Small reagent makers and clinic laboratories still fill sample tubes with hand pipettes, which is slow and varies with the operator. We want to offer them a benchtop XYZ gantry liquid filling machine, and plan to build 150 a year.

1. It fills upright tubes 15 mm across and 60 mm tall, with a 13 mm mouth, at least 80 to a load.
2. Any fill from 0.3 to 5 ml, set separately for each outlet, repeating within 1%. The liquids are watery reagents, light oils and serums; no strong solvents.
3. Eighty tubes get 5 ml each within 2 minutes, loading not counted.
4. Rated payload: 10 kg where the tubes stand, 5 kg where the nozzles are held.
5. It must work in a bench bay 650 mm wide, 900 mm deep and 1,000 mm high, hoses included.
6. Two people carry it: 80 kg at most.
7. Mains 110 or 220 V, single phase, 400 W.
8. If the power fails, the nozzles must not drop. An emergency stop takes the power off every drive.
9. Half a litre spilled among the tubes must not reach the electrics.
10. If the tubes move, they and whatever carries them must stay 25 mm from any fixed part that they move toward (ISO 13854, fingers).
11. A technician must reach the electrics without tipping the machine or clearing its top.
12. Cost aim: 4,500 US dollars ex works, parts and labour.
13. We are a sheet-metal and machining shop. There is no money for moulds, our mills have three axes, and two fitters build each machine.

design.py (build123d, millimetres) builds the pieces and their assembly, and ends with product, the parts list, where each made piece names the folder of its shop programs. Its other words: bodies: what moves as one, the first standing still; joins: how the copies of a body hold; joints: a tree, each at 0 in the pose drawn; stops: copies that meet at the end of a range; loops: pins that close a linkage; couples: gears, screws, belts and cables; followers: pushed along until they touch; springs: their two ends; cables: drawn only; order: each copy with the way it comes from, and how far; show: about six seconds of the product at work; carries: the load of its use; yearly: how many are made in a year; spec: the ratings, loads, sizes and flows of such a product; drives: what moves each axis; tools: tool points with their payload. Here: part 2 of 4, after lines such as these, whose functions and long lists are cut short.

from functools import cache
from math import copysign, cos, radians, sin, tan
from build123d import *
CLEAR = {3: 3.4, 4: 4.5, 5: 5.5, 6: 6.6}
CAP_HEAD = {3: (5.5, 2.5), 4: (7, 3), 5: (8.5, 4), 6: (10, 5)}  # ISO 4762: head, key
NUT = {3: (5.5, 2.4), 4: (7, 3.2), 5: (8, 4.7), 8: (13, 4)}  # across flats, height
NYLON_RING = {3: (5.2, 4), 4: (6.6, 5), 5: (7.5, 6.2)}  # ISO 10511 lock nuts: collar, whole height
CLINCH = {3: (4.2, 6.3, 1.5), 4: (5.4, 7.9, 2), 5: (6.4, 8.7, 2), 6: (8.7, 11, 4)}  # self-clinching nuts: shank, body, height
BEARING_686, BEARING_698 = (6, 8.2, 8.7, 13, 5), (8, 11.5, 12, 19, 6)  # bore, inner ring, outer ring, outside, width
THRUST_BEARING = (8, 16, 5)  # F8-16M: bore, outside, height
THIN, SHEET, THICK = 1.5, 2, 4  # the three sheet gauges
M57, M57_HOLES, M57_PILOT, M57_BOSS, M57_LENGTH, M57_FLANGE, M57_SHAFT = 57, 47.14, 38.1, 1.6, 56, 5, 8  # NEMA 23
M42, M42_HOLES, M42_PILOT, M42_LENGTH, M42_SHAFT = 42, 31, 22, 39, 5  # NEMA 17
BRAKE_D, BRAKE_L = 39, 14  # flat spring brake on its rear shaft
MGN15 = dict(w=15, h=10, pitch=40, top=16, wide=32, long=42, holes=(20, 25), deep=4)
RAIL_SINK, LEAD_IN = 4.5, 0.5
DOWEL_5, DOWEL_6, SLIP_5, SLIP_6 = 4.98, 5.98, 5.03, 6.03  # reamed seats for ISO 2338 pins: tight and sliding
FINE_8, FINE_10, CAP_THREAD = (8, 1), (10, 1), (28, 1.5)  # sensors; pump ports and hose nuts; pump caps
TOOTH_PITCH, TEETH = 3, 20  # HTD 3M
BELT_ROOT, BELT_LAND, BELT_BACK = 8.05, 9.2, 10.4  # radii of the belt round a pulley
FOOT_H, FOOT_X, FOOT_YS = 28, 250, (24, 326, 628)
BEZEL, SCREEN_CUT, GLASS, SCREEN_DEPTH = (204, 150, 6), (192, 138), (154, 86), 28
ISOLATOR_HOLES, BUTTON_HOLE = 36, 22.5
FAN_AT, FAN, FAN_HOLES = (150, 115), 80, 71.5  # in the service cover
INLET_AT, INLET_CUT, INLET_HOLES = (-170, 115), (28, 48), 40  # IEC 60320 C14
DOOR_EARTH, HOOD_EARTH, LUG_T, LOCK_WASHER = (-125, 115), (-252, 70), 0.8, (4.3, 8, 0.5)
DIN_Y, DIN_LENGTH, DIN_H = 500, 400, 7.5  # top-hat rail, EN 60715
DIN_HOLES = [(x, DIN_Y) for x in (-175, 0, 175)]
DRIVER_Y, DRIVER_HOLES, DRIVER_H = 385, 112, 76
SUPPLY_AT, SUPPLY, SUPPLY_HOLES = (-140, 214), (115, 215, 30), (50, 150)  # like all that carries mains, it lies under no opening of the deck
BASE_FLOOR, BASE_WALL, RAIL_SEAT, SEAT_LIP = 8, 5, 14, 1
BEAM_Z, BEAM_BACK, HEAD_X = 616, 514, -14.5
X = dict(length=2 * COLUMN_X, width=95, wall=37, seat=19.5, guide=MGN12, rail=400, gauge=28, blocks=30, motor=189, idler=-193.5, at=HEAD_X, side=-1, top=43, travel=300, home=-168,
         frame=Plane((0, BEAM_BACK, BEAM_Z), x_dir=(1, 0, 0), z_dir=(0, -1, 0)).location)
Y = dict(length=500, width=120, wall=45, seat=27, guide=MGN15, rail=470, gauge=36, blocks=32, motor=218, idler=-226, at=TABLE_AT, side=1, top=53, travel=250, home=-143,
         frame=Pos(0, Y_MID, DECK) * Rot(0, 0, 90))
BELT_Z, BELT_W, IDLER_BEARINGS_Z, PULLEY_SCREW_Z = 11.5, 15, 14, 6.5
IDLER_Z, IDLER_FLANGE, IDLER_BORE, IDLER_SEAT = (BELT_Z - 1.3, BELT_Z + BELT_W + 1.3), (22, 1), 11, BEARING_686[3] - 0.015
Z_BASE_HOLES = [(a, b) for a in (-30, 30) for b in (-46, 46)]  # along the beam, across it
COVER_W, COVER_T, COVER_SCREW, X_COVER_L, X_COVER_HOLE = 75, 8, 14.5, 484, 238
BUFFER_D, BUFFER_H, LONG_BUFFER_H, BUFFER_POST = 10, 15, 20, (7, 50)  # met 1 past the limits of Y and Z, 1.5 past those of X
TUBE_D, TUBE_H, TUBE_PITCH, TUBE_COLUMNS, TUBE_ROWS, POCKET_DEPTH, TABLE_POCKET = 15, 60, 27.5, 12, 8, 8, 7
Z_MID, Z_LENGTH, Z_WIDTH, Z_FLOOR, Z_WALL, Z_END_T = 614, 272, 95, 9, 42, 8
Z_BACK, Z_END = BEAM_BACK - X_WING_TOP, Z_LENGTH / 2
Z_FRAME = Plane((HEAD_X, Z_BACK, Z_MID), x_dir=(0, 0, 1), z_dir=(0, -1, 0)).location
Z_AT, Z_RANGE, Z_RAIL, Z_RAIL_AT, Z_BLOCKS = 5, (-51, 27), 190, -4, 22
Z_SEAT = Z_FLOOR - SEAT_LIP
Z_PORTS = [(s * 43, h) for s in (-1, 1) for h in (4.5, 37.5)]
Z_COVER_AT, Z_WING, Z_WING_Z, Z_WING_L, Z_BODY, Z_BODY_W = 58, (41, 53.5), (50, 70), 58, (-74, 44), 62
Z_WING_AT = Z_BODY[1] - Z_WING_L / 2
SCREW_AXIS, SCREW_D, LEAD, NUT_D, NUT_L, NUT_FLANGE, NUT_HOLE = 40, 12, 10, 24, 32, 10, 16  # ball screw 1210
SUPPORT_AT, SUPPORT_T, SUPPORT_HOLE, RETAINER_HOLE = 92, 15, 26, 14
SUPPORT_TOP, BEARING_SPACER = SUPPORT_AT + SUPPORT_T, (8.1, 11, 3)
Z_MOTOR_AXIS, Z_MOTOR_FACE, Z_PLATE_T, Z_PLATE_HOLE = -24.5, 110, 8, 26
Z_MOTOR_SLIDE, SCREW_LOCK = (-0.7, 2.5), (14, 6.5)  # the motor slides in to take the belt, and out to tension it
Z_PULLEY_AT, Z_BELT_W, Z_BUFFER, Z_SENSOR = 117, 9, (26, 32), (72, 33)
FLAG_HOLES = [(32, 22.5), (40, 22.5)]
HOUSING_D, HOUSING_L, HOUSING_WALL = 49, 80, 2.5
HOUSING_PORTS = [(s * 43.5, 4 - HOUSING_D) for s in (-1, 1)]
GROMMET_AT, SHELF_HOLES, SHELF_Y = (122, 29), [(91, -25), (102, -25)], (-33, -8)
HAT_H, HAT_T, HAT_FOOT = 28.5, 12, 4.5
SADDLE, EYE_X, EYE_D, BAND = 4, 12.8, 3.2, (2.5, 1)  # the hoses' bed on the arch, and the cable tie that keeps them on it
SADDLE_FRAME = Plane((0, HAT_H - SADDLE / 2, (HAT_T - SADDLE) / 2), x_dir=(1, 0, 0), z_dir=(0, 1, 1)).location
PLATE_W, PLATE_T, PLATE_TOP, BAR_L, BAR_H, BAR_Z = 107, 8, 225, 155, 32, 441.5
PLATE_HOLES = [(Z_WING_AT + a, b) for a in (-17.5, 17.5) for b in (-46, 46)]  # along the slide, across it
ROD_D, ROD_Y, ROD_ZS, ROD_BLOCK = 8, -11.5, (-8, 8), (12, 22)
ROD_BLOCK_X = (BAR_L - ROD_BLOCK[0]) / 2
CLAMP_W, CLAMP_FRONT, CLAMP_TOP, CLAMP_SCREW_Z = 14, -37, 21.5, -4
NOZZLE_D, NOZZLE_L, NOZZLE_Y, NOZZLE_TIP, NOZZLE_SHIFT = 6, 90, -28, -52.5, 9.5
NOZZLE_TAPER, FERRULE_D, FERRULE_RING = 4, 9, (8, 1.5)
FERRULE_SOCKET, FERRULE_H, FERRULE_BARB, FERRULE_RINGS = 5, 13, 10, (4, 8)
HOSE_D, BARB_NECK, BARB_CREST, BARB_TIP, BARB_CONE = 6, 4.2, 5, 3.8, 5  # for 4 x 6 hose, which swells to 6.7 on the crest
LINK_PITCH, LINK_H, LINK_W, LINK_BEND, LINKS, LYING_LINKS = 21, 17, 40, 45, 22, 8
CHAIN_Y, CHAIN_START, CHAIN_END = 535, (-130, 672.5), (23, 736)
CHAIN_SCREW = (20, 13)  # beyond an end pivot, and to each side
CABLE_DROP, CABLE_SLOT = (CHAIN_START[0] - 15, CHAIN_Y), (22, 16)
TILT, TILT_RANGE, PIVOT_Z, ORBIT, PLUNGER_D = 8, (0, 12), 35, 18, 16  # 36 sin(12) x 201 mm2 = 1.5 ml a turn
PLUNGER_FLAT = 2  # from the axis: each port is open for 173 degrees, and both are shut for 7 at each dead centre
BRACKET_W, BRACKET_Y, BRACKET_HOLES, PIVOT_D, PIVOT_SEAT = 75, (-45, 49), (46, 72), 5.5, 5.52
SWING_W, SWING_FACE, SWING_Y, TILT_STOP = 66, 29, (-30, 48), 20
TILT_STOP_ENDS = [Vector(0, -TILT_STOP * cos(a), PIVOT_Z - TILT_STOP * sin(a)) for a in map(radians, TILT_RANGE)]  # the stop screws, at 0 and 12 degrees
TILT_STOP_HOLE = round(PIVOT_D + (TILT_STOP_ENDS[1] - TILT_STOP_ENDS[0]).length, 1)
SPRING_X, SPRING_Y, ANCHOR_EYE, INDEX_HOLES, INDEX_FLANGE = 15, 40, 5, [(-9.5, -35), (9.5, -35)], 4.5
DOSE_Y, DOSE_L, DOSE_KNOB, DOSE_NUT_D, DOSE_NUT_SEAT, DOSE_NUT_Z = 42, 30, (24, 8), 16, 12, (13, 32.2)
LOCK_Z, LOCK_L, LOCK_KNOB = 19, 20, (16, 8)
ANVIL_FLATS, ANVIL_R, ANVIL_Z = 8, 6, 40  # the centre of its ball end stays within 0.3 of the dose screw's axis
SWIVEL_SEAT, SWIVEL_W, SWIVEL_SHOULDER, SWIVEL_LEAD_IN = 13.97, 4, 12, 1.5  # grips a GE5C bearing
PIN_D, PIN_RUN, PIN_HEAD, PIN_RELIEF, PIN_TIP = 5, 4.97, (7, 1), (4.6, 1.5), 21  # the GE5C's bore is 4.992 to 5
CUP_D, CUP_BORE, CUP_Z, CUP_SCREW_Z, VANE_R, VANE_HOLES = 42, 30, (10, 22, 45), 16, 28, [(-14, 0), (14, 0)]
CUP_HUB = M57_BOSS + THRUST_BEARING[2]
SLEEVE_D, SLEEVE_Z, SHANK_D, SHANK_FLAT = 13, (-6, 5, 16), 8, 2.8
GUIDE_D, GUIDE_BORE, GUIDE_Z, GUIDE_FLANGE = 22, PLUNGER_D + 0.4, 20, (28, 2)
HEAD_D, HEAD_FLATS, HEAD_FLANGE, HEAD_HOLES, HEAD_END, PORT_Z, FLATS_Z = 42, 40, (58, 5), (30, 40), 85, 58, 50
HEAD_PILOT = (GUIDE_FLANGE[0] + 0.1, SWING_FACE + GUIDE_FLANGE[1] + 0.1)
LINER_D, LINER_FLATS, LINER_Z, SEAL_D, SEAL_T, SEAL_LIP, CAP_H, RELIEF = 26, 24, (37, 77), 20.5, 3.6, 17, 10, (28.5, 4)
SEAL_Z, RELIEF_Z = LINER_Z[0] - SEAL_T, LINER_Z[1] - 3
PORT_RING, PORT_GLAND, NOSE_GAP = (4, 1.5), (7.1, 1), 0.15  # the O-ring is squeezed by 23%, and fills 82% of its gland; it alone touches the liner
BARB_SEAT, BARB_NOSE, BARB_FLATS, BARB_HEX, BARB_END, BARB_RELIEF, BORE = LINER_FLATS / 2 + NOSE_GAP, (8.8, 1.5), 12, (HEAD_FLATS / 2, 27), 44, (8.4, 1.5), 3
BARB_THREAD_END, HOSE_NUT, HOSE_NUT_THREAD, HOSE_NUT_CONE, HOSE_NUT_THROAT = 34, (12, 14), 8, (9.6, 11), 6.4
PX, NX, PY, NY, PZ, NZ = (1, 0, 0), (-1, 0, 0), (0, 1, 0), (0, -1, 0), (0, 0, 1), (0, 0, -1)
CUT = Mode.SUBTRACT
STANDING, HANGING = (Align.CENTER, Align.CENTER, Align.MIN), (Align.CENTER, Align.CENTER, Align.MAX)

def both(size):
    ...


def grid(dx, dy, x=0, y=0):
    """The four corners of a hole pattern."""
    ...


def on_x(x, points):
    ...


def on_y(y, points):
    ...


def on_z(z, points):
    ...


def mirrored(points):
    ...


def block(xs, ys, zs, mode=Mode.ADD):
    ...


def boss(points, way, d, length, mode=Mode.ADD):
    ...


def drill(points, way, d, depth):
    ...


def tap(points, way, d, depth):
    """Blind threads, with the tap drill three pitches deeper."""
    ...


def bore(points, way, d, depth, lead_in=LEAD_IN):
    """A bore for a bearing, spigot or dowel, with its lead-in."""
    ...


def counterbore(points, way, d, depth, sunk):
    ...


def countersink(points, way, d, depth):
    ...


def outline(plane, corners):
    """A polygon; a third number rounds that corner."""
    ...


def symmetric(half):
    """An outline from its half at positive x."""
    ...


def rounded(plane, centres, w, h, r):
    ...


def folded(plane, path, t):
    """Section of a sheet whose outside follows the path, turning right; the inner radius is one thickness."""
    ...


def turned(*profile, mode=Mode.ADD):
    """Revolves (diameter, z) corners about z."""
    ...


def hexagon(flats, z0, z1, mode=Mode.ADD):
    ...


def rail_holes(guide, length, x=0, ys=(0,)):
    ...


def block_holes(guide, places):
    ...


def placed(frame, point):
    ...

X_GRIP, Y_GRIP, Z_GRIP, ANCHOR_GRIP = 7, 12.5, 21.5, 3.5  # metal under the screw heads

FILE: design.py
# ================================================================ Z axis
Z_FIXINGS = [(BEAM_Z - Z_MID + b, a) for a, b in Z_BASE_HOLES]
SUPPORT_FIXINGS = [(SUPPORT_AT + SUPPORT_T / 2, y) for y in both(2 * SUPPORT_HOLE)]
Z_PLATE_FIXINGS = [(Z_MOTOR_FACE + Z_PLATE_T / 2, y) for y in both(2 * Z_PLATE_HOLE)]
Z_BLOCK_HOLES = block_holes(MGN15, [(x, 0) for x in both(2 * Z_BLOCKS)])
Z_CARRIAGE_SEAT, Z_CARRIAGE_TOP = Z_SEAT + MGN15["top"], Z_COVER_AT - 1
Z_COVER_PORTS = [(y, Z_COVER_AT) for y in both(2 * COVER_SCREW)]


def z_base_section():
    """Extruded channel with grooved sides; the beads on its walls take the end screws."""
    out = Z_WIDTH / 2
    grooves = [p for z in (15, 27) for p in ((out, z), (out - 0.8, z + 0.8), (out, z + 1.6))]
    half = [(out, 0, 0.5), *grooves, (out, Z_WALL, 3), (out - 9, Z_WALL, 3), (out - 9, Z_WALL - 9, 1), (out - BASE_WALL, Z_WALL - 12), (out - BASE_WALL, Z_FLOOR, 2)]
    return outline(Plane.YZ, symmetric(half))


def make_z_base():
    with BuildPart() as base:
        extrude(z_base_section(), Z_END, both=True)
        block(both(Z_LENGTH), both(MGN15["w"] + 0.1), (Z_SEAT, Z_FLOOR), CUT)
        drill(on_z(0, rail_holes(MGN15, Z_RAIL, Z_RAIL_AT)), PZ, 3, Z_SEAT)
        drill(on_z(0, Z_FIXINGS + SUPPORT_FIXINGS + Z_PLATE_FIXINGS), PZ, CLEAR[4], Z_FLOOR)
        drill([(*Z_SENSOR, 0)], PZ, 8, Z_FLOOR)
        extrude(rounded(Plane.XY, [(Z_END, 0)], 30, 28, 6), Z_FLOOR, mode=CUT)  # way for the belt
        for s in (-1, 1):
            tap(on_x(s * Z_END, Z_PORTS), (-s, 0, 0), 4, 10)
    return base.part


def z_end_plate(back):
    """Closes an end of the Z base, from its inner face along x, and takes the cover's screws."""
    out = Z_WIDTH / 2
    extrude(outline(Plane.YZ, symmetric([(out, back, 1), (out, Z_WALL + 4, 3), (COVER_W / 2 - 2, Z_COVER_AT)])), Z_END_T)
    tap(on_x(Z_END_T / 2, Z_COVER_PORTS), NZ, 3, 9)


def make_z_top_cap():
    with BuildPart() as cap:
        z_end_plate(-HOUSING_D)
        drill(on_x(Z_END_T, Z_PORTS), NX, CLEAR[4], Z_END_T)
        countersink(on_x(Z_END_T, HOUSING_PORTS), NX, 3, Z_END_T)
    return cap.part


def make_z_bottom_plate():
    with BuildPart() as plate:
        z_end_plate(0)
        drill(on_x(Z_END_T, Z_PORTS), NX, CLEAR[4], Z_END_T)
        drill([(0, *Z_BUFFER)], PX, 4, Z_END_T)
    return plate.part


def make_hose_bridge():
    """The hoses pass over its bevelled arch, clear of the head; two holes take their tie."""
    out = Z_WIDTH / 2
    half = [(15, HAT_H - 7, 5.5), (25, 0), (out, 0), (out, HAT_FOOT), (30, HAT_FOOT, 5.5), (20.5, HAT_H, 2)]
    with BuildPart() as arch:
        extrude(outline(Plane.XY, symmetric(half)), HAT_T / 2, both=True)
        extrude(outline(Plane.YZ, [(HAT_H - SADDLE, HAT_T / 2), (HAT_H, HAT_T / 2), (HAT_H, HAT_T / 2 - SADDLE)]), out, both=True, mode=CUT)
        drill([placed(SADDLE_FRAME, (x, 0, 0)) for x in both(2 * EYE_X)], (0, -1, -1), EYE_D, HAT_T)
        drill([(y, HAT_FOOT, 0) for y, _ in Z_PORTS[1::2]], NY, CLEAR[4], HAT_FOOT)
    return arch.part


def make_z_carriage():
    """Rides on two blocks, holds the ball nut at its lower end, and reaches round the cover."""
    top = Z_CARRIAGE_TOP
    with BuildPart() as carriage:
        block(Z_BODY, both(Z_BODY_W), (Z_CARRIAGE_SEAT, top))
        wings = [(Z_WING[1], Z_WING_Z[0]), (Z_WING[1], Z_WING_Z[1]), (Z_WING[0], Z_WING_Z[1]), (Z_WING[0], top)]
        extrude(outline(Plane.YZ.offset(Z_WING_AT), symmetric(wings)), Z_WING_L / 2, both=True)
        roots = [e for e in carriage.edges().filter_by(Axis.Z) if abs(e.center().X - Z_WING_AT + Z_WING_L / 2) < 0.01 and abs(abs(e.center().Y) - Z_BODY_W / 2) < 0.01]
        fillet(roots, 5.5)
        drill([(Z_BODY[0], 0, SCREW_AXIS)], PX, SCREW_D + 2, Z_BODY[1] - Z_BODY[0])
        bore([(Z_BODY[0], 0, SCREW_AXIS)], PX, NUT_D + 0.1, NUT_L + 1)
        tap([(Z_BODY[0], y, SCREW_AXIS) for y in both(2 * NUT_HOLE)], PX, 4, 10)
        counterbore(on_z(top, Z_BLOCK_HOLES), NZ, 3, top - Z_CARRIAGE_SEAT, top - Z_CARRIAGE_SEAT - Z_GRIP)
        tap(on_z(Z_WING_Z[1], PLATE_HOLES), NZ, 4, 10)
        tap(on_z(Z_CARRIAGE_SEAT, FLAG_HOLES), PZ, 3, 6)
    return carriage.part


def make_z_flag():
    with BuildPart() as flag:
        extrude(rounded(Plane.XY, [(36, 28)], 16, 20, 2), -THIN)
        drill(on_z(0, FLAG_HOLES), NZ, CLEAR[3], THIN)
    return flag.part


def make_screw_support():
    """Holds the ball screw's pair of 698 bearings."""
    with BuildPart() as support:
        extrude(outline(Plane.YZ, symmetric([(32, Z_FLOOR), (32, 40), (18, 54)])), SUPPORT_T)
        drill([(0, 0, SCREW_AXIS)], PX, 16, SUPPORT_T)
        bore([(SUPPORT_T, 0, SCREW_AXIS)], NX, BEARING_698[3], 2 * BEARING_698[4])
        tap([(SUPPORT_T, y, SCREW_AXIS) for y in both(2 * RETAINER_HOLE)], NX, 3, 7.5)
        tap([(SUPPORT_T / 2, y, Z_FLOOR) for y in both(2 * SUPPORT_HOLE)], PZ, 4, 9)
        drill([(0, *Z_BUFFER)], PX, 4, SUPPORT_T)
    return support.part


def make_bearing_retainer():
    with BuildPart() as retainer:
        extrude(rounded(Plane.YZ, [(0, SCREW_AXIS)], 37, 26, 6), SHEET)
        drill([(0, 0, SCREW_AXIS)], PX, 16, SHEET)
        drill([(0, y, SCREW_AXIS) for y in both(2 * RETAINER_HOLE)], PX, CLEAR[3], SHEET)
    return retainer.part


def make_bearing_spacer():
    """Lets the lock nut bear on the inner ring alone."""
    inside, outside, width = BEARING_SPACER
    with BuildPart() as spacer:
        turned((inside, 0), (outside, 0), (outside, width), (inside, width))
    return spacer.part


Z_SLOTS_AT, Z_SLOT_RUN, Z_SLOT_W = Z_MOTOR_AXIS + sum(Z_MOTOR_SLIDE) / 2, Z_MOTOR_SLIDE[1] - Z_MOTOR_SLIDE[0], 3.6
Z_SLOTS = grid(M42_HOLES, M42_HOLES, 0, Z_SLOTS_AT)


def make_z_motor_plate():
    """The motor's pilot and screws lie in slots."""
    rear = Z_MOTOR_AXIS - 19.5
    with BuildPart() as plate:
        extrude(outline(Plane.YZ, symmetric([(31, 0), (31, -8), (19.5, -8, 3.5), (19.5, rear, 3)])), Z_PLATE_T)
        for centres, width in (([(0, Z_SLOTS_AT)], M42_PILOT + 0.2), (Z_SLOTS, Z_SLOT_W)):
            extrude(rounded(Plane.YZ, centres, width, width + Z_SLOT_RUN, width / 2), Z_PLATE_T, mode=CUT)
        drill([(Z_PLATE_T / 2, y, 0) for y in both(2 * Z_PLATE_HOLE)], NZ, 4, 8)
    return plate.part


def housing_section():
    """Extruded channel with a screw boss in each corner and grooved sides."""
    out, wall, back = Z_WIDTH / 2, HOUSING_WALL, -HOUSING_D
    grooves = [p for z in (-27, -12) for p in ((out, z), (out - 0.6, z + 0.6), (out, z + 1.2))]
    return outline(Plane.YZ, symmetric([(out, back, 1), *grooves, (out, 0), (out - wall, 0), (out - wall, back + 8, 1), (out - 8, back + 8, 2), (out - 8, back + wall, 0.5)]))


def make_motor_housing():
    with BuildPart() as housing:
        extrude(housing_section().moved(Pos(Z_END, 0, 0)), -HOUSING_L)
        tap(on_x(Z_END, HOUSING_PORTS), NX, 3, 9)
        tap(on_x(Z_END - HOUSING_L, HOUSING_PORTS), PX, 3, 8)
        drill([(*GROMMET_AT, -HOUSING_D)], PZ, 16, HOUSING_WALL)
        drill(on_z(-HOUSING_D, SHELF_HOLES), PZ, CLEAR[4], HOUSING_WALL)
    return housing.part


def make_housing_lid():
    with BuildPart() as lid:
        extrude(rounded(Plane.YZ, [(0, -HOUSING_D / 2)], Z_WIDTH, HOUSING_D, 1), -THIN)
        drill(on_x(0, HOUSING_PORTS), NX, CLEAR[3], THIN)
    return lid.part


SHELF_TOP = CHAIN_END[1] - LINK_H / 2 - 0.5 - Z_MID
CHAIN_HEAD_HOLES = [(HEAD_X - CHAIN_END[0] + CHAIN_SCREW[0], Z_BACK - CHAIN_Y + s * CHAIN_SCREW[1]) for s in (-1, 1)]


def make_chain_shelf():
    """Carries the chain's moving end behind the motor housing."""
    path = [(SHELF_HOLES[0][0] - 7, -HOUSING_D), (SHELF_TOP, -HOUSING_D), (SHELF_TOP, Z_BACK - CHAIN_Y - LINK_W / 2)]
    with BuildPart() as shelf:
        extrude(folded(Plane.XZ.offset(-SHELF_Y[1]), path, SHEET), SHELF_Y[1] - SHELF_Y[0])
        drill(on_z(-HOUSING_D, SHELF_HOLES), NZ, CLEAR[4], SHEET)
        drill(on_x(SHELF_TOP, CHAIN_HEAD_HOLES), NX, CLEAR[3], SHEET)
    return shelf.part


# ================================================================ nozzle bar
PLATE_FIXINGS = [(b, Z_MID + Z_AT + a - BAR_Z) for a, b in PLATE_HOLES]
PLATE_SINK = 4.2


def make_front_plate():
    half = [(BAR_L / 2, -BAR_H / 2, 2), (BAR_L / 2, BAR_H / 2, 2), (PLATE_W / 2, BAR_H / 2, 5.5), (PLATE_W / 2, PLATE_TOP, 5)]
    with BuildPart() as plate:
        extrude(outline(Plane.XZ, symmetric(half)), -PLATE_T)
        counterbore(on_y(0, PLATE_FIXINGS), PY, 4, PLATE_T, PLATE_SINK)
        drill(mirrored([(ROD_BLOCK_X, 0, 0)]), PY, CLEAR[4], PLATE_T)
    return plate.part


def make_rod_block():
    w, d = ROD_BLOCK
    with BuildPart() as end:
        extrude(outline(Plane.YZ, [(0, -BAR_H / 2), (0, BAR_H / 2), (-d, BAR_H / 2, 2), (-d, -BAR_H / 2, 2)]), w / 2, both=True)
        bore([(w / 2, ROD_Y, z) for z in ROD_ZS], NX, ROD_D + 0.03, w)
        drill([(0, -d, z) for z in ROD_ZS], PY, 4, d + ROD_Y)
        tap([(0, 0, 0)], NY, 4, 10)
    return end.part


def make_nozzle_rod():
    with BuildPart() as rod:
        turned((0, 0), (ROD_D - 1, 0), (ROD_D, 0.5), (ROD_D, BAR_L - 0.5), (ROD_D - 1, BAR_L), (0, BAR_L))
    return rod.part


def make_nozzle_clamp():
    """Slides on the rods to set the pitch; one set screw locks it, another the nozzle's height."""
    low, shoulder = -17, 8.5
    with BuildPart() as clamp:
        section = [(-2, low, 1), (-2, CLAMP_TOP, 1), (-20, CLAMP_TOP, 1), (-20, shoulder, 2.6), (CLAMP_FRONT, shoulder, 1), (CLAMP_FRONT, low, 1)]
        extrude(outline(Plane.YZ, section), CLAMP_W / 2, both=True)
        bore([(CLAMP_W / 2, ROD_Y, z) for z in ROD_ZS], NX, ROD_D + 0.1, CLAMP_W)
        bore([(0, NOZZLE_Y, shoulder)], NZ, NOZZLE_D + 0.1, shoulder - low)
        drill([(0, CLAMP_FRONT, CLAMP_SCREW_Z)], PY, 4, NOZZLE_Y - CLAMP_FRONT)
        drill([(0, ROD_Y, CLAMP_TOP)], NZ, 4, CLAMP_TOP - ROD_ZS[1])
    return clamp.part


def make_nozzle():
    with BuildPart() as nozzle:
        turned((BORE, 0), (4.6, 0), (NOZZLE_D, NOZZLE_TAPER), (NOZZLE_D, NOZZLE_L), (BORE, NOZZLE_L))
    return nozzle.part


def barb_profile(root, end):
    return [(BARB_NECK, root), (BARB_NECK, end - BARB_CONE), (BARB_CREST, end - BARB_CONE), (BARB_TIP, end)]


def make_hose_ferrule():
    """Welded on the nozzle: a ringed collar, and a barb on which the hose is pushed warm."""
    top, (ring, width), socket = FERRULE_H + FERRULE_BARB, FERRULE_RING, NOZZLE_D + 0.05
    rings = [p for z in FERRULE_RINGS for p in ((FERRULE_D, z), (ring, z), (ring, z + width), (FERRULE_D, z + width))]
    with BuildPart() as ferrule:
        turned((socket, 0), (FERRULE_D, 0), *rings, (FERRULE_D, FERRULE_H), *barb_profile(FERRULE_H, top), (BORE, top), (BORE, FERRULE_SOCKET), (socket, FERRULE_SOCKET))
    return ferrule.part


# ================================================================ pump
def make_pump_bracket():
    """Fixed half of the hinge: it carries the motor and the anvil, and has the pump's standard face of 46 x 72. A hole in each leg stops the tilt both ways."""
    out, leg, stop = BRACKET_W / 2, PIVOT_Z + 9, sum(TILT_STOP_ENDS, Vector()) / 2
    with BuildPart() as bracket:
        extrude(folded(Plane.XZ, [(out, leg), (out, 0), (-out, 0), (-out, leg)], THICK), 29, both=True)
        chamfer(bracket.edges().filter_by(Axis.X).group_by(Axis.Z)[-1], 5)
        extrude(rounded(Plane.XY, [(0, sum(BRACKET_Y) / 2)], BRACKET_W - 4 * THICK - 1, BRACKET_Y[1] - BRACKET_Y[0], 4), THICK)
        drill([(0, 0, 0)], PZ, M57_PILOT + 0.3, THICK)
        for spots, d in ((grid(M57_HOLES, M57_HOLES), CLEAR[5]), (grid(*BRACKET_HOLES) + mirrored([(SPRING_X, SPRING_Y)]), 4), (INDEX_HOLES, 3), ([(0, DOSE_Y)], 5)):
            drill(on_z(0, spots), PZ, d, THICK)
        for s in (-1, 1):
            bore([(s * out, 0, PIVOT_Z)], (-s, 0, 0), PIVOT_SEAT, THICK)
        drill([(out, stop.Y, stop.Z)], NX, TILT_STOP_HOLE, BRACKET_W)
    return bracket.part


def make_swing_bracket():
    """Moving half of the hinge: it carries the head and the dose screw. The head's holes lie on an oblong, so that its ports always stand up and down."""
    out, flat, (low, high) = SWING_W / 2, SWING_W / 2 - 2 * THICK - 0.5, SWING_Y
    with BuildPart() as bracket:
        extrude(folded(Plane.XZ.offset(-high), [(-out, -9), (-out, SWING_FACE), (out, SWING_FACE), (out, -9)], THICK), high - low)
        fillet(bracket.edges().filter_by(Axis.X).group_by(Axis.Z)[0], 6)
        extrude(rounded(Plane.XY.offset(SWING_FACE), [(0, DOSE_Y)], 2 * flat, 22, 4), -THICK)
        for spots, d in (([(0, 0)], GUIDE_D), ([(0, DOSE_Y)], DOSE_NUT_SEAT), (grid(*HEAD_HOLES) + mirrored([(SPRING_X, SPRING_Y)]), 4)):
            drill(on_z(SWING_FACE, spots), NZ, d, THICK)
        drill([(out, y, 0) for y in (0, -TILT_STOP)], NX, 4, SWING_W)
    return bracket.part


def make_dose_nut():
    """Pressed in the swing bracket up to its shoulder, which takes the load; the knob lands on its end at the largest dose."""
    (low, high), seat, shoulder = DOSE_NUT_Z, DOSE_NUT_SEAT + 0.05, SWING_FACE - THICK
    with BuildPart() as nut:
        turned((6, low), (DOSE_NUT_D, low), (DOSE_NUT_D, shoulder), (seat, shoulder), (seat, high - LEAD_IN), (seat - 2 * LEAD_IN, high), (6, high))
        drill([(0, DOSE_NUT_D / 2, LOCK_Z)], NY, 4, DOSE_NUT_D / 2)
    return nut.part


def make_plunger_guide():
    """Pressed in the swing bracket: it carries the plunger while the head is off, and its flange pilots the head."""
    (flange, t), seat, low = GUIDE_FLANGE, GUIDE_D + 0.08, GUIDE_Z
    top = SWING_FACE + t
    with BuildPart() as guide:
        turned((GUIDE_BORE + 3, low), (seat - 2 * LEAD_IN, low), (seat, low + LEAD_IN), (seat, SWING_FACE), (flange, SWING_FACE), (flange, top), (GUIDE_BORE, top), (GUIDE_BORE, low + 2.5))
    return guide.part


def make_drive_cup():
    """Pushed on the motor's shaft until its hub meets the thrust bearing; the spherical bearing in its wall drives the plunger's pin."""
    (back, floor, rim), wall, hub = CUP_Z, [(CUP_D / 2, 0, PIVOT_Z)], THRUST_BEARING[1]
    with BuildPart() as cup:
        turned((M57_SHAFT + 0.02, CUP_HUB), (hub - 1, CUP_HUB), (hub, CUP_HUB + 0.5), (hub, back), (CUP_D - 1, back), (CUP_D, back + 0.5), (CUP_D, rim - 0.5), (CUP_D - 1, rim),
               (CUP_BORE + 1, rim), (CUP_BORE, rim - 0.5), (CUP_BORE, floor), (M57_SHAFT + 0.02, floor))
        drill(wall, NX, SWIVEL_SHOULDER, 10)
        bore(wall, NX, SWIVEL_SEAT, CUP_D / 2 - ORBIT + SWIVEL_W / 2, SWIVEL_LEAD_IN)
        drill([(0, CUP_D / 2, CUP_SCREW_Z)], NY, 4, CUP_D / 2)
        tap(on_z(back, VANE_HOLES), PZ, 3, 6)
    return cup.part


def make_index_vane():
    """Breaks the photo sensor's beam once a turn."""
    with BuildPart() as vane:
        with BuildSketch():
            Circle(VANE_R)
            Rectangle(20, 2 * VANE_R, align=(Align.CENTER, Align.MIN), mode=Mode.INTERSECT)
            Circle(19)
            Circle(8.15, mode=CUT)
        extrude(amount=-THIN)
        drill(on_z(0, VANE_HOLES), NZ, CLEAR[3], THIN)
    return vane.part


def shank_section(z, play=0):
    """Round with one flat, which times the plunger's valve to the drive pin within a degree."""
    with BuildSketch() as shape:
        Circle(SHANK_D / 2 + play)
        with Locations((0, -SHANK_FLAT - play)):
            Rectangle(SHANK_D, SHANK_D, align=(Align.CENTER, Align.MAX), mode=CUT)
        fillet(shape.vertices().group_by(Axis.Y)[0], 1.6 + play)
    return Plane.XY.offset(z) * shape.sketch


def make_plunger_sleeve():
    """Keyed and bonded on the ceramic plunger's shank; it holds the radial pin."""
    back, floor, rim = SLEEVE_Z
    with BuildPart() as sleeve:
        turned((0, back), (SLEEVE_D - 1, back), (SLEEVE_D, back + 0.5), (SLEEVE_D, rim - 0.5), (SLEEVE_D - 1, rim), (0, rim))
        extrude(shank_section(floor, 0.025), rim - floor, mode=CUT)
        drill([(SLEEVE_D / 2, 0, 0)], NX, DOWEL_5, SLEEVE_D)
    return sleeve.part


def make_drive_pin(stock=0):
    """Hardened and ground: pressed through the sleeve up to its head, and thinner where it slides in the swivel ball. stock: left on the diameter for grinding."""
    (head, t), (relief, width), seat, tight, running = PIN_HEAD, PIN_RELIEF, SLEEVE_D / 2, PIN_D + stock, PIN_RUN + stock
    with BuildPart() as pin:
        turned((0, -seat - t), (head, -seat - t), (head, -seat), (relief, -seat), (relief, width - seat), (tight, width - seat), (tight, seat), (running, seat + 1),
               (running, PIN_TIP - LEAD_IN - stock / 2), (PIN_RUN - 2 * LEAD_IN, PIN_TIP), (0, PIN_TIP))
    return pin.part


def make_pump_head():
    """The M28 x 1.5 cap presses the liner on a shoulder, behind which the seal has its own groove; the ports are M10 x 1, on flats."""
    flange, (cap, pitch), liner, (pilot, floor) = SWING_FACE + HEAD_FLANGE[1], CAP_THREAD, LINER_D + 0.05, HEAD_PILOT
    outside = [(pilot, floor), (pilot, SWING_FACE + LEAD_IN), (pilot + 2 * LEAD_IN, SWING_FACE), (HEAD_FLANGE[0], SWING_FACE), (HEAD_FLANGE[0], flange), (HEAD_D, flange),
               (HEAD_D, HEAD_END - 1), (HEAD_D - 2, HEAD_END)]
    inside = [(cap, HEAD_END), (cap, RELIEF_Z + RELIEF[1]), (RELIEF[0], RELIEF_Z + RELIEF[1]), (RELIEF[0], RELIEF_Z), (cap - pitch, RELIEF_Z), (liner, RELIEF_Z - 1),
              (liner, LINER_Z[0]), (SEAL_D + 2 * LEAD_IN, LINER_Z[0]), (SEAL_D, LINER_Z[0] - 0.8), (SEAL_D, SEAL_Z), (SEAL_LIP, SEAL_Z)]
    with BuildPart() as head:
        turned((SEAL_LIP, floor), *outside, *inside)
        drill(on_z(flange, grid(*HEAD_HOLES)), NZ, CLEAR[4], HEAD_FLANGE[1])
        for s in (-1, 1):
            block(both(HEAD_D), (s * HEAD_FLATS / 2, s * HEAD_D), (FLATS_Z, HEAD_END), CUT)
        drill([(0, HEAD_FLATS / 2, PORT_Z)], NY, FINE_10[0], HEAD_FLATS)
    return head.part


def make_head_cap():
    """Presses the liner home; turned with a pin spanner."""
    d = CAP_THREAD[0]
    with BuildPart() as cap:
        turned((0, 0), (d - 2, 0), (d, 1), (d, CAP_H - 1), (d - 2, CAP_H), (0, CAP_H))
        drill([(0, y, CAP_H) for y in both(17)], NZ, 4.1, 6)
    return cap.part


def make_hose_barb():
    """Tightened to 5 N m on the head's flat, which takes the spanner's force; its nose stays clear of the liner, so that the lapped bore stays round."""
    (low, high), (nose, length), (relief, width), d = BARB_HEX, BARB_NOSE, BARB_RELIEF, FINE_10[0]
    with BuildPart() as barb:
        hexagon(BARB_FLATS, low, high)
        turned((0, BARB_SEAT), (nose, BARB_SEAT), (nose, BARB_SEAT + length), (d, BARB_SEAT + length + 0.6), (d, low - width), (relief, low - width), (relief, low), (0, low))
        turned((0, high), (relief, high), (relief, high + width), (d, high + width), (d, BARB_THREAD_END - 0.8), (relief, BARB_THREAD_END), *barb_profile(BARB_THREAD_END, BARB_END), (0, BARB_END))
        drill([(0, 0, BARB_END)], NZ, BORE, BARB_END)
        drill([(0, 0, BARB_SEAT)], PZ, *PORT_GLAND)
    return barb.part


def make_hose_nut():
    """Its thread clears the swollen hose by 1.1 a side; home on the barb's hexagon, its smooth throat pinches the hose's wall by 18% on the crest."""
    (flats, length), (d, pitch), throat = HOSE_NUT, FINE_10, HOSE_NUT_THROAT
    with BuildPart() as nut:
        hexagon(flats, 0, length)
        turned((0, 0), (d, 0), (d, HOSE_NUT_THREAD), (d - pitch, HOSE_NUT_THREAD), (d - pitch, HOSE_NUT_CONE[0]), (throat, HOSE_NUT_CONE[1]),
               (throat, length - LEAD_IN), (throat + 2 * LEAD_IN, length), (0, length), mode=CUT)
    return nut.part

SPRING_ENDS = [Vector(0, SPRING_Y, THICK + ANCHOR_EYE), (Pos(0, 0, PIVOT_Z) * Rot(TILT, 0, 0) * Pos(0, SPRING_Y, SWING_FACE - THICK - ANCHOR_EYE)).position]
SPRING_D, SPRING_WIRE, SPRING_L = 10, 1.4, round((SPRING_ENDS[1] - SPRING_ENDS[0]).length, 1)
SPRING_COILS, SPRING_FREE, SPRING_TENSION = 18, 41, 12  # the initial tension is in N


def make_tilt_spring():
    """Pulls the hinge shut against the dose screw, with 2.1 N m or more against 1.2 from the head's weight and the plunger; coils and hooks are drawn as a tube."""
    with BuildPart() as spring:
        turned((SPRING_D - 2 * SPRING_WIRE, 0), (SPRING_D, 0), (SPRING_D, SPRING_L), (SPRING_D - 2 * SPRING_WIRE, SPRING_L))
    return spring.part


# ================================================================ bought: fasteners
@cache
def make_screw(standard, d, length):
    """ISO4762 cap, ISO7380 button, ISO10642 countersunk and ISO4026 set screws."""
    head, key = CAP_HEAD[d]
    tip = [(0, -length), (0.77 * d, -length), (d, 0.12 * d - length)]
    top, key, profile = {
        "ISO4762": (d, key, [(d, 0), (head, 0), (head, 0.9 * d), (0.9 * head, d)]),
        "ISO7380": (0.55 * d, 0.62 * d, [(d, 0), (1.9 * d, 0), (1.9 * d, 0.08 * d), (1.72 * d, 0.22 * d), (1.3 * d, 0.43 * d), (0.8 * d, 0.55 * d)]),
        "ISO10642": (0, 0.62 * d, [(d, -0.62 * d), (2.24 * d, 0)]),
        "ISO4026": (0, 0.5 * d, [(d, 0)]),
    }[standard]
    with BuildPart() as screw:
        turned(*tip, *profile, (0, top))
        hexagon(key, top - 0.45 * d, top, CUT)
    return screw.part


@cache
def make_nut(d):
    with BuildPart() as nut:
        hexagon(NUT[d][0], 0, NUT[d][1])
        drill([(0, 0, 0)], PZ, d, NUT[d][1])
    return nut.part


def make_lock_nut(d):
    with BuildPart() as nut:
        hexagon(NUT[d][0], 0, NUT[d][1])
        boss([(0, 0, 0)], PZ, *NYLON_RING[d])
        drill([(0, 0, 0)], PZ, d, NYLON_RING[d][1])
    return nut.part


def make_screw_lock_nut():
    """M8 x 1; its radial locking screw is left out."""
    with BuildPart() as nut:
        hexagon(SCREW_LOCK[0], 0, SCREW_LOCK[1])
        drill([(0, 0, 0)], PZ, FINE_8[0], SCREW_LOCK[1])
    return nut.part


@cache
def make_ring(bore, outside, width):
    """Washers, bearing rings, clinch spacers and seals."""
    with BuildPart() as ring:
        turned((bore, 0), (outside, 0), (outside, width), (bore, width))
    return ring.part


def make_clinch_nut(d):
    shank, body, height = CLINCH[d]
    with BuildPart() as nut:
        turned((d, -0.9), (shank, -0.9), (shank, 0), (body, 0), (body, height), (d, height))
    return nut.part


@cache
def make_dowel(d, length):
    with BuildPart() as dowel:
        turned((0, 0), (d - 1, 0), (d, 0.5), (d, length - 0.5), (d - 1, length), (0, length))
    return dowel.part


def make_o_ring():
    inside, cord = PORT_RING
    with BuildPart() as ring:
        Torus((inside + cord) / 2, cord / 2)
    return ring.part


def make_clinch_stud():
    """Its head lies flush in the sheet."""
    with BuildPart() as stud:
        turned((0, 0), (5, 0), (5, 19.4), (3.8, 20), (0, 20))
    return stud.part


def make_hose_tie():
    """Closed loosely, so that the hoses slide through it as the nozzles rise and fall; its head lies under the arch."""
    (width, t), top, low = BAND, HOSE_D + 0.5, -9
    with BuildPart() as tie:
        for wider, mode in ((t, Mode.ADD), (0, CUT)):
            extrude(rounded(Plane.XZ, [(0, (top + low) / 2)], 2 * EYE_X - t + 2 * wider, top - low + 2 * wider, 1.5 + wider), width / 2, both=True, mode=mode)
        block(both(5), both(4.5), (low - 4, low - t / 2))
    return tie.part


def make_foot():
    with BuildPart() as foot:
        turned((6.4, 0), (34, 0), (28, -FOOT_H, 3), (14, -FOOT_H), (14, -10), (6.4, -10))
    return foot.part


def make_buffer(height):
    with BuildPart() as buffer:
        turned((0, -6), (4, -6), (4, 0), (BUFFER_D, 0), (BUFFER_D, height, 2), (0, height))
    return buffer.part


def make_buffer_post():
    flats, length = BUFFER_POST
    with BuildPart() as post:
        hexagon(flats, 0, length)
        boss([(0, 0, 0)], NZ, 4, 6)
        drill([(0, 0, length)], NZ, 4, 9)
    return post.part


def make_grommet():
    with BuildPart() as grommet:
        turned((12, -1.5), (19, -1.5), (19, 0), (16, 0), (16, HOUSING_WALL), (18, HOUSING_WALL), (18, HOUSING_WALL + 1.5), (12, HOUSING_WALL + 1.5))
    return grommet.part


def make_oval_grommet():
    with BuildPart() as grommet:
        for wider, z, t, mode in ((0, 0, -THIN, Mode.ADD), (2.8, 0, 1, Mode.ADD), (2.8, -THIN, -1, Mode.ADD), (-2, 1, -THIN - 2, CUT)):
            extrude(rounded(Plane.XY.offset(z), [(0, 0)], *[size + wider for size in CABLE_SLOT], CABLE_SLOT[0]), t, mode=mode)
    return grommet.part


def make_earth_lug():
    with BuildPart() as lug:
        turned((4.3, 0), (8, 0), (8, LUG_T), (4.3, LUG_T))
        block((3.5, 16), both(4), (0, LUG_T))
        block((8, 16), both(4), (0, 4))
    return lug.part


# ================================================================ bought: drives
@cache
def make_motor_57(hole):
    """The lead plugs in on the +y side, near the rear."""
    half, notch = M57 / 2, 18.5
    with BuildPart() as motor:
        extrude(rounded(Plane.XY, [(0, 0)], M57, M57, 4.5), -M57_FLANGE)
        side = [(notch, -half, 1), (notch, -notch, 3), (half, -notch, 1), (half, notch, 1), (notch, notch, 3), (notch, half, 1)]
        extrude(outline(Plane.XY, symmetric(side)), -M57_LENGTH)
        boss([(0, 0, 0)], PZ, M57_PILOT, M57_BOSS)
        block(both(16), (half, half + 6), (3 - M57_LENGTH, 13 - M57_LENGTH))
        drill(on_z(0, grid(M57_HOLES, M57_HOLES)), NZ, hole, M57_FLANGE)
        drill([(0, 0, M57_BOSS)], NZ, M57_SHAFT + 0.1, 42)
    return motor.part


def make_motor_42():
    half = M42 / 2
    with BuildPart() as motor:
        extrude(outline(Plane.XY, symmetric([(half - 4, -half), (half, 4 - half), (half, half - 4), (half - 4, half)])), -M42_LENGTH)
        boss([(0, 0, 0)], PZ, M42_PILOT, 2)
        boss([(0, 0, -M42_LENGTH)], NZ, BRAKE_D, BRAKE_L)
        block((-4, 12), (half, half + 9), (-28, -18))  # motor plug
        block((6, 16), (0, half + 16), (-50, -42))  # brake plug
        drill(on_z(0, grid(M42_HOLES, M42_HOLES)), NZ, 3, 4.8)
        drill([(0, 0, 2)], NZ, M42_SHAFT + 0.1, 32)
    return motor.part


@cache
def make_motor_shaft(d, length):
    with BuildPart() as shaft:
        turned((0, -29), (d, -29), (d, length - 0.5), (d - 1, length), (0, length))
        block(both(d), (d / 2 - 0.5, d), (3, length), CUT)
    return shaft.part


def cut_teeth(low, high):
    with BuildSketch(Plane.XY.offset(low)) as grooves, PolarLocations(BELT_LAND, TEETH):
        Rectangle(2.5, 1.7)
    extrude(grooves.sketch, high - low, mode=CUT)


def make_idler():
    """20 teeth, flanged, and bored for two 686 bearings."""
    (low, high), (flange, t), run = IDLER_Z, IDLER_FLANGE, 2 * BELT_LAND
    with BuildPart() as idler:
        turned((IDLER_BORE, low), (flange, low), (flange, low + t), (run, low + t), (run, high - t), (flange, high - t), (flange, high),
               (IDLER_SEAT + 2 * LEAD_IN, high), (IDLER_SEAT, high - LEAD_IN), (IDLER_SEAT, IDLER_BEARINGS_Z), (IDLER_BORE, IDLER_BEARINGS_Z))
        cut_teeth(low + t, high - t)
    return idler.part


@cache
def make_pulley(bore, hub, width, screw):
    """20 teeth; the hub's end is at z = 0, the set screw on the +y side."""
    low, high = 8.3, 8.3 + width + 0.4
    with BuildPart() as pulley:
        turned((bore, 0), (hub, 0), (hub, low - 0.8), (22, low - 0.8), (22, low), (2 * BELT_LAND, low), (2 * BELT_LAND, high), (22, high), (22, high + 0.8), (bore, high + 0.8))
        cut_teeth(low, high)
        drill([(0, hub / 2, 3.5)], NY, screw, hub / 2)
    return pulley.part


def make_belt(start, end, width, phase=0):
    """Round two pulleys at x = start and x = end; the teeth are drawn on the straight runs."""
    teeth = [x for k in range(-90, 91) if start + 6 < (x := phase + TOOTH_PITCH * k) < end - 6]
    run = [p for x in teeth for p in ((x - 0.9, BELT_LAND), (x - 0.5, BELT_ROOT), (x + 0.5, BELT_ROOT), (x + 0.9, BELT_LAND))]
    with BuildPart() as belt:
        with BuildSketch():
            with Locations(((start + end) / 2, 0)):
                SlotCenterToCenter(end - start, 2 * BELT_BACK)
            with BuildLine():
                Polyline((start, BELT_LAND), *run, (end, BELT_LAND))
                ThreePointArc((end, BELT_LAND), (end + BELT_LAND, 0), (end, -BELT_LAND))
                Polyline((end, -BELT_LAND), *[(x, -y) for x, y in reversed(run)], (start, -BELT_LAND))
                ThreePointArc((start, -BELT_LAND), (start - BELT_LAND, 0), (start, BELT_LAND))
            make_face(mode=CUT)
        extrude(amount=width)
    return belt.part


def rail_section(guide, play=0):
    half, top = guide["w"] / 2 + play, guide["h"] + play
    return outline(Plane.YZ, symmetric([(half, 0), (half, guide["h"] - 4), (half - 1, guide["h"] - 2.8), (half, guide["h"] - 1.6), (half, top)]))


def make_rail(guide, length):
    with BuildPart() as rail:
        extrude(rail_section(guide), length / 2, both=True)
        drill(on_z(guide["h"], rail_holes(guide, length)), NZ, 3.5, guide["h"])
        drill(on_z(guide["h"], rail_holes(guide, length)), NZ, 6, RAIL_SINK)
    return rail.part


def make_guide_block(guide):
    under = guide["top"] - 10 - 2 * (guide is MGN15)
    with BuildPart() as runner:
        block(both(guide["long"] - 13), both(guide["wide"]), (under, guide["top"]))
        block(both(guide["long"]), both(guide["wide"] - 1), (under, guide["top"] - 0.5))  # end caps with wipers
        extrude(rail_section(guide, 0.05), guide["long"], both=True, mode=CUT)
        drill(on_z(guide["top"], grid(*guide["holes"])), NZ, 3, guide["deep"])
    return runner.part


BALL_SCREW_TOP = Z_END - 1


def make_ball_screw():
    """Its ball track is left plain."""
    seat = SUPPORT_TOP - 2 * BEARING_698[4]
    with BuildPart() as screw:
        turned((0, 4 - Z_END), (SCREW_D - 2, 4 - Z_END), (SCREW_D, 5 - Z_END), (SCREW_D, seat - 4), (11, seat - 4), (11, seat), (8, seat), (8, Z_PULLEY_AT - 1),
               (M42_SHAFT, Z_PULLEY_AT - 1), (M42_SHAFT, BALL_SCREW_TOP), (0, BALL_SCREW_TOP))
        block(both(6), (M42_SHAFT / 2 - 0.5, 6), (Z_PULLEY_AT, BALL_SCREW_TOP), CUT)
    return screw.part


def make_ball_nut():
    with BuildPart() as nut:
        turned((SCREW_D + 0.1, -NUT_FLANGE), (40, -NUT_FLANGE), (40, 0), (NUT_D, 0), (NUT_D, NUT_L), (SCREW_D + 0.1, NUT_L))
        block(both(30), both(42), (-NUT_FLANGE, NUT_L), Mode.INTERSECT)
        drill([(0, y, 0) for y in both(2 * NUT_HOLE)], NZ, CLEAR[4], NUT_FLANGE)
    return nut.part


SENSOR_L = 30


def make_home_sensor():
    """M8 x 1 barrel; its face is at z = 0."""
    with BuildPart() as sensor:
        turned((0, -SENSOR_L), (6.5, -SENSOR_L), (8, 1 - SENSOR_L), (8, 0), (0, 0))
    return sensor.part


def chain_plates(x, inner):
    """Frees the room of the neighbouring link's side plates at a pivot, and forms the pin or its hole."""
    way, half, r = (1 if inner else -1), LINK_W / 2, LINK_H / 2
    for ys in (((half - 2, half), (2 - half, -half)) if inner else ((1.8 - half, half - 1.8),)):
        drill([(x, min(ys), 0)], PY, LINK_H + 0.4, abs(ys[1] - ys[0]))
        block((x - way * 5.5, x + way * LINK_H), ys, both(2 * r + 0.4), CUT)
    if inner:
        for s in (-1, 1):
            boss([(x, s * (half - 2), 0)], (0, s, 0), 4, 1.5)
    else:
        drill([(x, -half, 0)], PY, 4.1, LINK_W)


def make_chain_link():
    inside = LINK_W / 2 - 3.8
    with BuildPart() as link:
        extrude(rounded(Plane.XZ, [(LINK_PITCH / 2, 0)], LINK_PITCH + LINK_H, LINK_H, LINK_H / 2), LINK_W / 2, both=True)
        block((-LINK_H, LINK_PITCH + LINK_H), both(2 * inside), both(LINK_H), CUT)
        chain_plates(0, False)
        chain_plates(LINK_PITCH, True)
        for zs in ((-LINK_H / 2, 1.5 - LINK_H / 2), (LINK_H / 2 - 1.5, LINK_H / 2)):  # cross bars
            block((4.3, LINK_PITCH - 4.3), both(2 * inside - 0.4), zs)
            block((7.5, LINK_PITCH - 7.5), both(2 * inside + 1), zs)
    return link.part


def make_chain_end(fixed):
    """End bracket with a sloped nose, from its pivot toward -x; it stands on two tabs."""
    r, inside, nose = LINK_H / 2, LINK_W / 2 - 3.8, -26
    with BuildPart() as end:
        extrude(outline(Plane.XZ, [(0, -r), (0, r), (nose + 12, r), (nose, 0), (nose, -r)]), LINK_W / 2, both=True)
        boss([(0, -LINK_W / 2, 0)], PY, LINK_H, LINK_W)
        block((nose, r), both(2 * inside), both(LINK_H), CUT)
        for s in (-1, 1):
            block((nose, nose + 12), (s * 9.5, s * LINK_W / 2), (-r - 0.5, 1.5 - r))
            drill([(-CHAIN_SCREW[0], s * CHAIN_SCREW[1], 1.5 - r)], NZ, 3.2, 2)
        block((-14, -9), both(2 * inside + 1), (r - 1.5, r))
        if fixed:
            chain_plates(0, True)
        else:
            drill([(0, 1.8 - LINK_W / 2, 0)], PY, LINK_H + 0.4, LINK_W - 3.6)
            block((-7.5, r), both(LINK_W - 3.6), both(LINK_H), CUT)
            drill([(0, -LINK_W / 2, 0)], PY, 4.1, LINK_W)
    return end.part


# ================================================================ bought: pump and tubes
def make_plunger():
    """Zirconia; the flat at its tip opens the two ports in turn, and the one on its shank is ground in the same holding."""
    _, floor, shoulder = SLEEVE_Z
    with BuildPart() as plunger:
        turned((0, shoulder), (PLUNGER_D, shoulder), (PLUNGER_D, PORT_Z + 9.5), (PLUNGER_D - 1, PORT_Z + 10), (0, PORT_Z + 10))
        extrude(shank_section(floor + 0.5), shoulder - floor - 0.5)
        block(both(PLUNGER_D), (-PLUNGER_D, -PLUNGER_FLAT), (PORT_Z - 6, PORT_Z + 10), CUT)
    return plunger.part


def make_liner():
    """Each port opens in a ground flat. It is lapped to its plunger within 0.004; the play is drawn ten times as wide."""
    (mouth, end), lapped = LINER_Z, PLUNGER_D + 0.04
    with BuildPart() as liner:
        turned((lapped, mouth + LEAD_IN), (lapped + 2 * LEAD_IN, mouth), (LINER_D - 2 * LEAD_IN, mouth), (LINER_D, mouth + LEAD_IN), (LINER_D, end), (0, end), (0, end - 4), (lapped, end - 4))
        drill([(0, LINER_D / 2, PORT_Z)], NY, BORE, LINER_D)
        for s in (-1, 1):
            block(both(LINER_D), (s * LINER_FLATS / 2, s * LINER_D), (PORT_Z - 7, PORT_Z + 7), CUT)
    return liner.part


def make_swivel(ball):
    """Spherical plain bearing GE5C, 5 x 14 x 6, along z."""
    with BuildPart() as part:
        if ball:
            Sphere(5)
            Box(12, 12, 6, mode=Mode.INTERSECT)
            Cylinder(PIN_D / 2, 6, mode=CUT)
        else:
            Cylinder(7, SWIVEL_W)
            Sphere(5.04, mode=CUT)
    return part.part


def make_thrust_bearing(turning):
    """It takes the plunger's 40 N off the motor's own bearings. The fixed washer and the ball cage are drawn as one ring."""
    (inside, outside, height), washer = THRUST_BEARING, 1.5
    low, high = (height - washer, height) if turning else (0, height - washer)
    inside, outside = (inside, outside - 0.2) if turning else (inside + 0.2, outside)
    with BuildPart() as ring:
        turned((inside, low), (outside, low), (outside, high), (inside, high))
    return ring.part


def make_pivot_screw():
    """DIN 923 shoulder screw M4 x 5."""
    with BuildPart() as screw:
        turned((0, -6), (4, -6), (4, 0), (PIVOT_D, 0), (PIVOT_D, 5), (8.5, 5), (8.5, 7.4, 0.5), (0, 7.4))
        block(both(9), both(1), (6.2, 7.4), CUT)
    return screw.part


def thumb_screw(d, length, knob):
    """Knurled, with its flat end at z = 0."""
    across, height = knob
    with BuildPart() as screw:
        turned((0, 0), (d - 1, 0), (d, 0.5), (d, length), (across, length), (across, length + height, 0.5), (0, length + height))
        with Locations((0, 0, length)), PolarLocations(across / 2, across):
            Cylinder(0.7, height, align=STANDING, mode=CUT)
    return screw.part


def make_dose_screw():
    """One turn changes the dose by 0.17 ml; against 80 N of spring it takes 50 N mm."""
    return thumb_screw(6, DOSE_L, DOSE_KNOB)


def make_dose_lock():
    """Its brass tip jams the dose screw from the side, without turning it."""
    return thumb_screw(4, LOCK_L, LOCK_KNOB)


def make_dose_anvil():
    """A hardened stop pin whose ball end meets the dose screw squarely at every tilt."""
    centre = ANVIL_Z - THICK
    with BuildPart() as anvil:
        with Locations((0, 0, centre)):
            Sphere(ANVIL_R)
        boss([(0, 0, centre)], PZ, ANVIL_FLATS - 1, ANVIL_R + 1, Mode.INTERSECT)
        hexagon(ANVIL_FLATS, 0, centre)
        boss([(0, 0, 0)], NZ, 5, THICK)
    return anvil.part


def make_spring_anchor():
    with BuildPart() as anchor:
        turned((0, -THICK), (4, -THICK), (4, ANCHOR_EYE + 3), (0, ANCHOR_EYE + 3))
        hexagon(6, 0, 2.5)
        drill([(2, 0, ANCHOR_EYE)], NX, 2, 4)
    return anchor.part


def make_index_sensor():
    """Slotted photo sensor, standing on z = 0."""
    y = INDEX_HOLES[0][1]
    with BuildPart() as sensor:
        block(both(26), (y - 4, y + 4), (0, INDEX_FLANGE))
        block(both(12), (y - 4, -22), (0, 13.5))
        block(both(12), (-30, -22), (3.5, 8.5), CUT)
        drill(on_z(0, INDEX_HOLES), PZ, 3.2, INDEX_FLANGE)
    return sensor.part


def make_tube():
    with BuildPart() as tube:
        turned((0, 0), (TUBE_D - 2, 0), (TUBE_D, 1), (TUBE_D, TUBE_H), (TUBE_D - 2, TUBE_H), (TUBE_D - 2, 1.5), (0, 1.5))
    return tube.part


# ================================================================ bought: controls and electrics
CLIP_SPOTS = grid(120, SCREEN_CUT[1] - 1)


def make_touchscreen():
    with BuildPart() as case:
        extrude(rounded(Plane.XY, [(0, 0)], *BEZEL[:2], 6), BEZEL[2])
        fillet(case.edges().group_by(Axis.Z)[-1], 1.5)
        extrude(rounded(Plane.XY, [(0, 0)], SCREEN_CUT[0] - 1, SCREEN_CUT[1] - 1, 3), -SCREEN_DEPTH)
        block(both(GLASS[0]), both(GLASS[1]), (BEZEL[2] - 1, BEZEL[2]), CUT)
        for x, y in CLIP_SPOTS:
            block((x - 5, x + 5), (y - 3, y + 3), (-14, -10), CUT)
    return case.part


def make_screen_glass():
    with BuildPart() as glass:
        block(both(GLASS[0]), both(GLASS[1]), (BEZEL[2] - 1, BEZEL[2] - 0.2))
    return glass.part


def make_screen_clip():
    """Hooks in the touchscreen's case; its screw bears on the inside of the sheet."""
    with BuildPart() as clip:
        block(both(10), (-3, 9), (-14, -10))
        boss([(0, 5, -20)], PZ, 4, 20 - THIN)
    return clip.part


def make_isolator_plate():
    with BuildPart() as plate:
        extrude(rounded(Plane.XY, [(0, 0)], 50, 50, 2), 9)
        turned((0, 9), (44, 9), (49, 20), (49, 23), (45, 23), (45, 19), (0, 19))
        drill(on_z(0, grid(ISOLATOR_HOLES, ISOLATOR_HOLES)), PZ, 4, 7)
        drill([(0, 0, 0)], PZ, 6.1, 19)
    return plate.part


def make_isolator_knob():
    with BuildPart() as knob:
        turned((0, -20), (6, -20), (6, 19.1), (44, 19.1), (44, 26, 1.5), (39, 26), (37, 23), (0, 23))
        extrude(outline(Plane.XY.offset(23), symmetric([(3, -21, 1), (5, 19, 2)])), 11)
        drill([(0, 0, 34)], NZ, 4.5, 4)  # for its fixing screw
    return knob.part


def make_isolator_switch():
    with BuildPart() as switch:
        extrude(rounded(Plane.XY, [(0, 0)], 48, 48, 3), -4)
        extrude(outline(Plane.XY, symmetric([(13, -22), (13, -13), (22, -13), (22, 13), (13, 13), (13, 22)])), -52)
        drill(on_z(0, grid(ISOLATOR_HOLES, ISOLATOR_HOLES)), NZ, CLEAR[4], 4)
        drill([(0, 0, 0)], NZ, 6.1, 20)
    return switch.part


def make_lamp():
    """22 mm buzzer lamp."""
    with BuildPart() as lamp:
        turned((0, -42), (20, -42), (20, -14), (22, -14), (22, 0), (30, 0), (30, 5), (28.5, 5), (28.5, 18, 2.5), (21, 18), (20.5, 17.4), (20, 18), (8, 18), (7, 17), (0, 17))
        with BuildSketch(Plane.XY.offset(18)):  # sound slots
            Circle(8.5)
            Circle(6.5, mode=CUT)
            with PolarLocations(7.5, 4):
                Rectangle(4, 2.5, mode=CUT)
        extrude(amount=-2, mode=CUT)
    return lamp.part


def make_stop_body():
    with BuildPart() as body:
        turned((0, -24), (21, -24), (22, -23), (22, -14.5), (20.8, -14.5), (20.8, -12), (22, -12), (22, 0), (30, 0), (30, 6), (27, 10), (16.1, 10), (16.1, -8), (0, -8))
    return body.part


def make_stop_mushroom():
    with BuildPart() as mushroom:
        turned((0, -4), (16, -4), (16, 14), (34, 14), (40, 17), (40, 25, 2), (26, 26.5), (0, 27))
    return mushroom.part


def make_stop_contacts():
    """Its two arms snap into the groove of the button's barrel."""
    with BuildPart() as contacts:
        block(both(30), both(36), (-48, -24))
        for s in (-1, 1):
            extrude(outline(Plane.XZ, [(s * x, z) for x, z in ((11.1, -24), (12.3, -24), (12.3, -12.5), (11.1, -12.5), (10.5, -14), (10.5, -14.5), (11.1, -14.5))]), 2, both=True)
    return contacts.part


def make_fan():
    with BuildPart() as fan:
        extrude(rounded(Plane.XY, [(0, 0)], FAN, FAN, 4), 25)
        turned((32, 0), (FAN - 4, 0), (FAN - 4, 25), (32, 25), mode=CUT)
        with PolarLocations(27, 7), Locations(Pos(0, 0, 12.5) * Rot(55, 0, 0)):
            Box(24, 20, 1.2)
        drill(on_z(0, grid(FAN_HOLES, FAN_HOLES)), PZ, CLEAR[4], 25)
    return fan.part


def make_inlet():
    with BuildPart() as inlet:
        extrude(rounded(Plane.XY, [(0, 0)], 50, 54, 6), 3)
        extrude(rounded(Plane.XY, [(0, 0)], INLET_CUT[0] - 0.6, INLET_CUT[1] - 0.6, 2), -55)
        extrude(outline(Plane.XY.offset(3), symmetric([(12, 2), (12, 13), (7, 18)])), -16, mode=CUT)
        block(both(22), (-18, -8), (2, 3), CUT)  # fuse drawer
        drill([(x, 0, 3) for x in both(INLET_HOLES)], NZ, 3.2, 3)
    return inlet.part


def make_din_rail():
    with BuildPart() as rail:
        extrude(outline(Plane.YZ, symmetric([(13.5, 0), (13.5, DIN_H - 1), (17.5, DIN_H - 1), (17.5, DIN_H), (12.5, DIN_H), (12.5, 1)])), DIN_LENGTH / 2, both=True)
        drill([(x, 0, 0) for x, _ in DIN_HOLES], PZ, CLEAR[4], 1)
    return rail.part


def make_rail_device(width, depth, shoulder, height, poles):
    """A case that clips on the DIN rail, whose top is z = 0, with a row of terminals on each shoulder."""
    nose = min(22.5, depth / 2 - 12) if width < 100 else depth / 2 - 14
    half = [(17.5, 0), (17.5, -1), (16.3, -1), (17.5, -3), (depth / 2, -3), (depth / 2, shoulder), (nose, shoulder), (nose, height, 1.5)]
    with BuildPart() as device:
        extrude(outline(Plane.YZ, symmetric(half)), width / 2, both=True)
        drill([((k + 0.5 - poles / 2) * width / poles, y, shoulder) for k in range(poles) for y in both(depth - 12)], NZ, 4.4, 2)
    return device.part


BREAKER, LOGIC_SUPPLY, CONTACTOR, TERMINALS, PLC = (36, 82, 46, 68, 2), (40, 90, 84, 92, 4), (45, 76, 58, 78, 4), (62, 48, 32, 40, 10), (150, 90, 62, 78, 20)


def make_driver():
    """Stands on its edge; power and motor plug at the rear, signal plug in front."""
    with BuildPart() as driver:
        block(both(34), both(118), (0, 3))
        block(both(34), both(100), (0, DRIVER_H - 10))
        for z in range(10, 60, 8):
            block((-17, -11), both(100), (z, z + 4), CUT)  # heat sink
        block((-6, 6), (4, 44), (0, DRIVER_H))
        block((-6, 6), (-44, -14), (0, DRIVER_H))
        drill([(0, y, 0) for y in both(DRIVER_HOLES)], PZ, CLEAR[4], 3)
    return driver.part


def make_motor_supply():
    w, d, h = SUPPLY
    with BuildPart() as supply:
        Box(w, d, h, align=STANDING)
        block(both(w - 20), (d / 2 - 16, d / 2), (h - 12, h), CUT)  # terminal strip
        drill([(0, -50, h)], NZ, 58, 2)  # fan grille
        drill(on_z(0, grid(*SUPPLY_HOLES)), PZ, 4, 5)
    return supply.part


# ================================================================ where the copies stand
AXES = {"X": X, "Y": Y}
TO_X = Rot(0, 90, 0)  # lays a piece's z along x
X_CAR, Y_CAR, Z_CAR = X["frame"] * Pos(X["at"], 0, 0), Y["frame"] * Pos(Y["at"], 0, 0), Z_FRAME * Pos(Z_AT, 0, 0)
CARS = {"X": X_CAR, "Y": Y_CAR}
ANCHORS = {n: CARS[n] * Rot(0, 0, 90 - 90 * a["side"]) for n, a in AXES.items()}
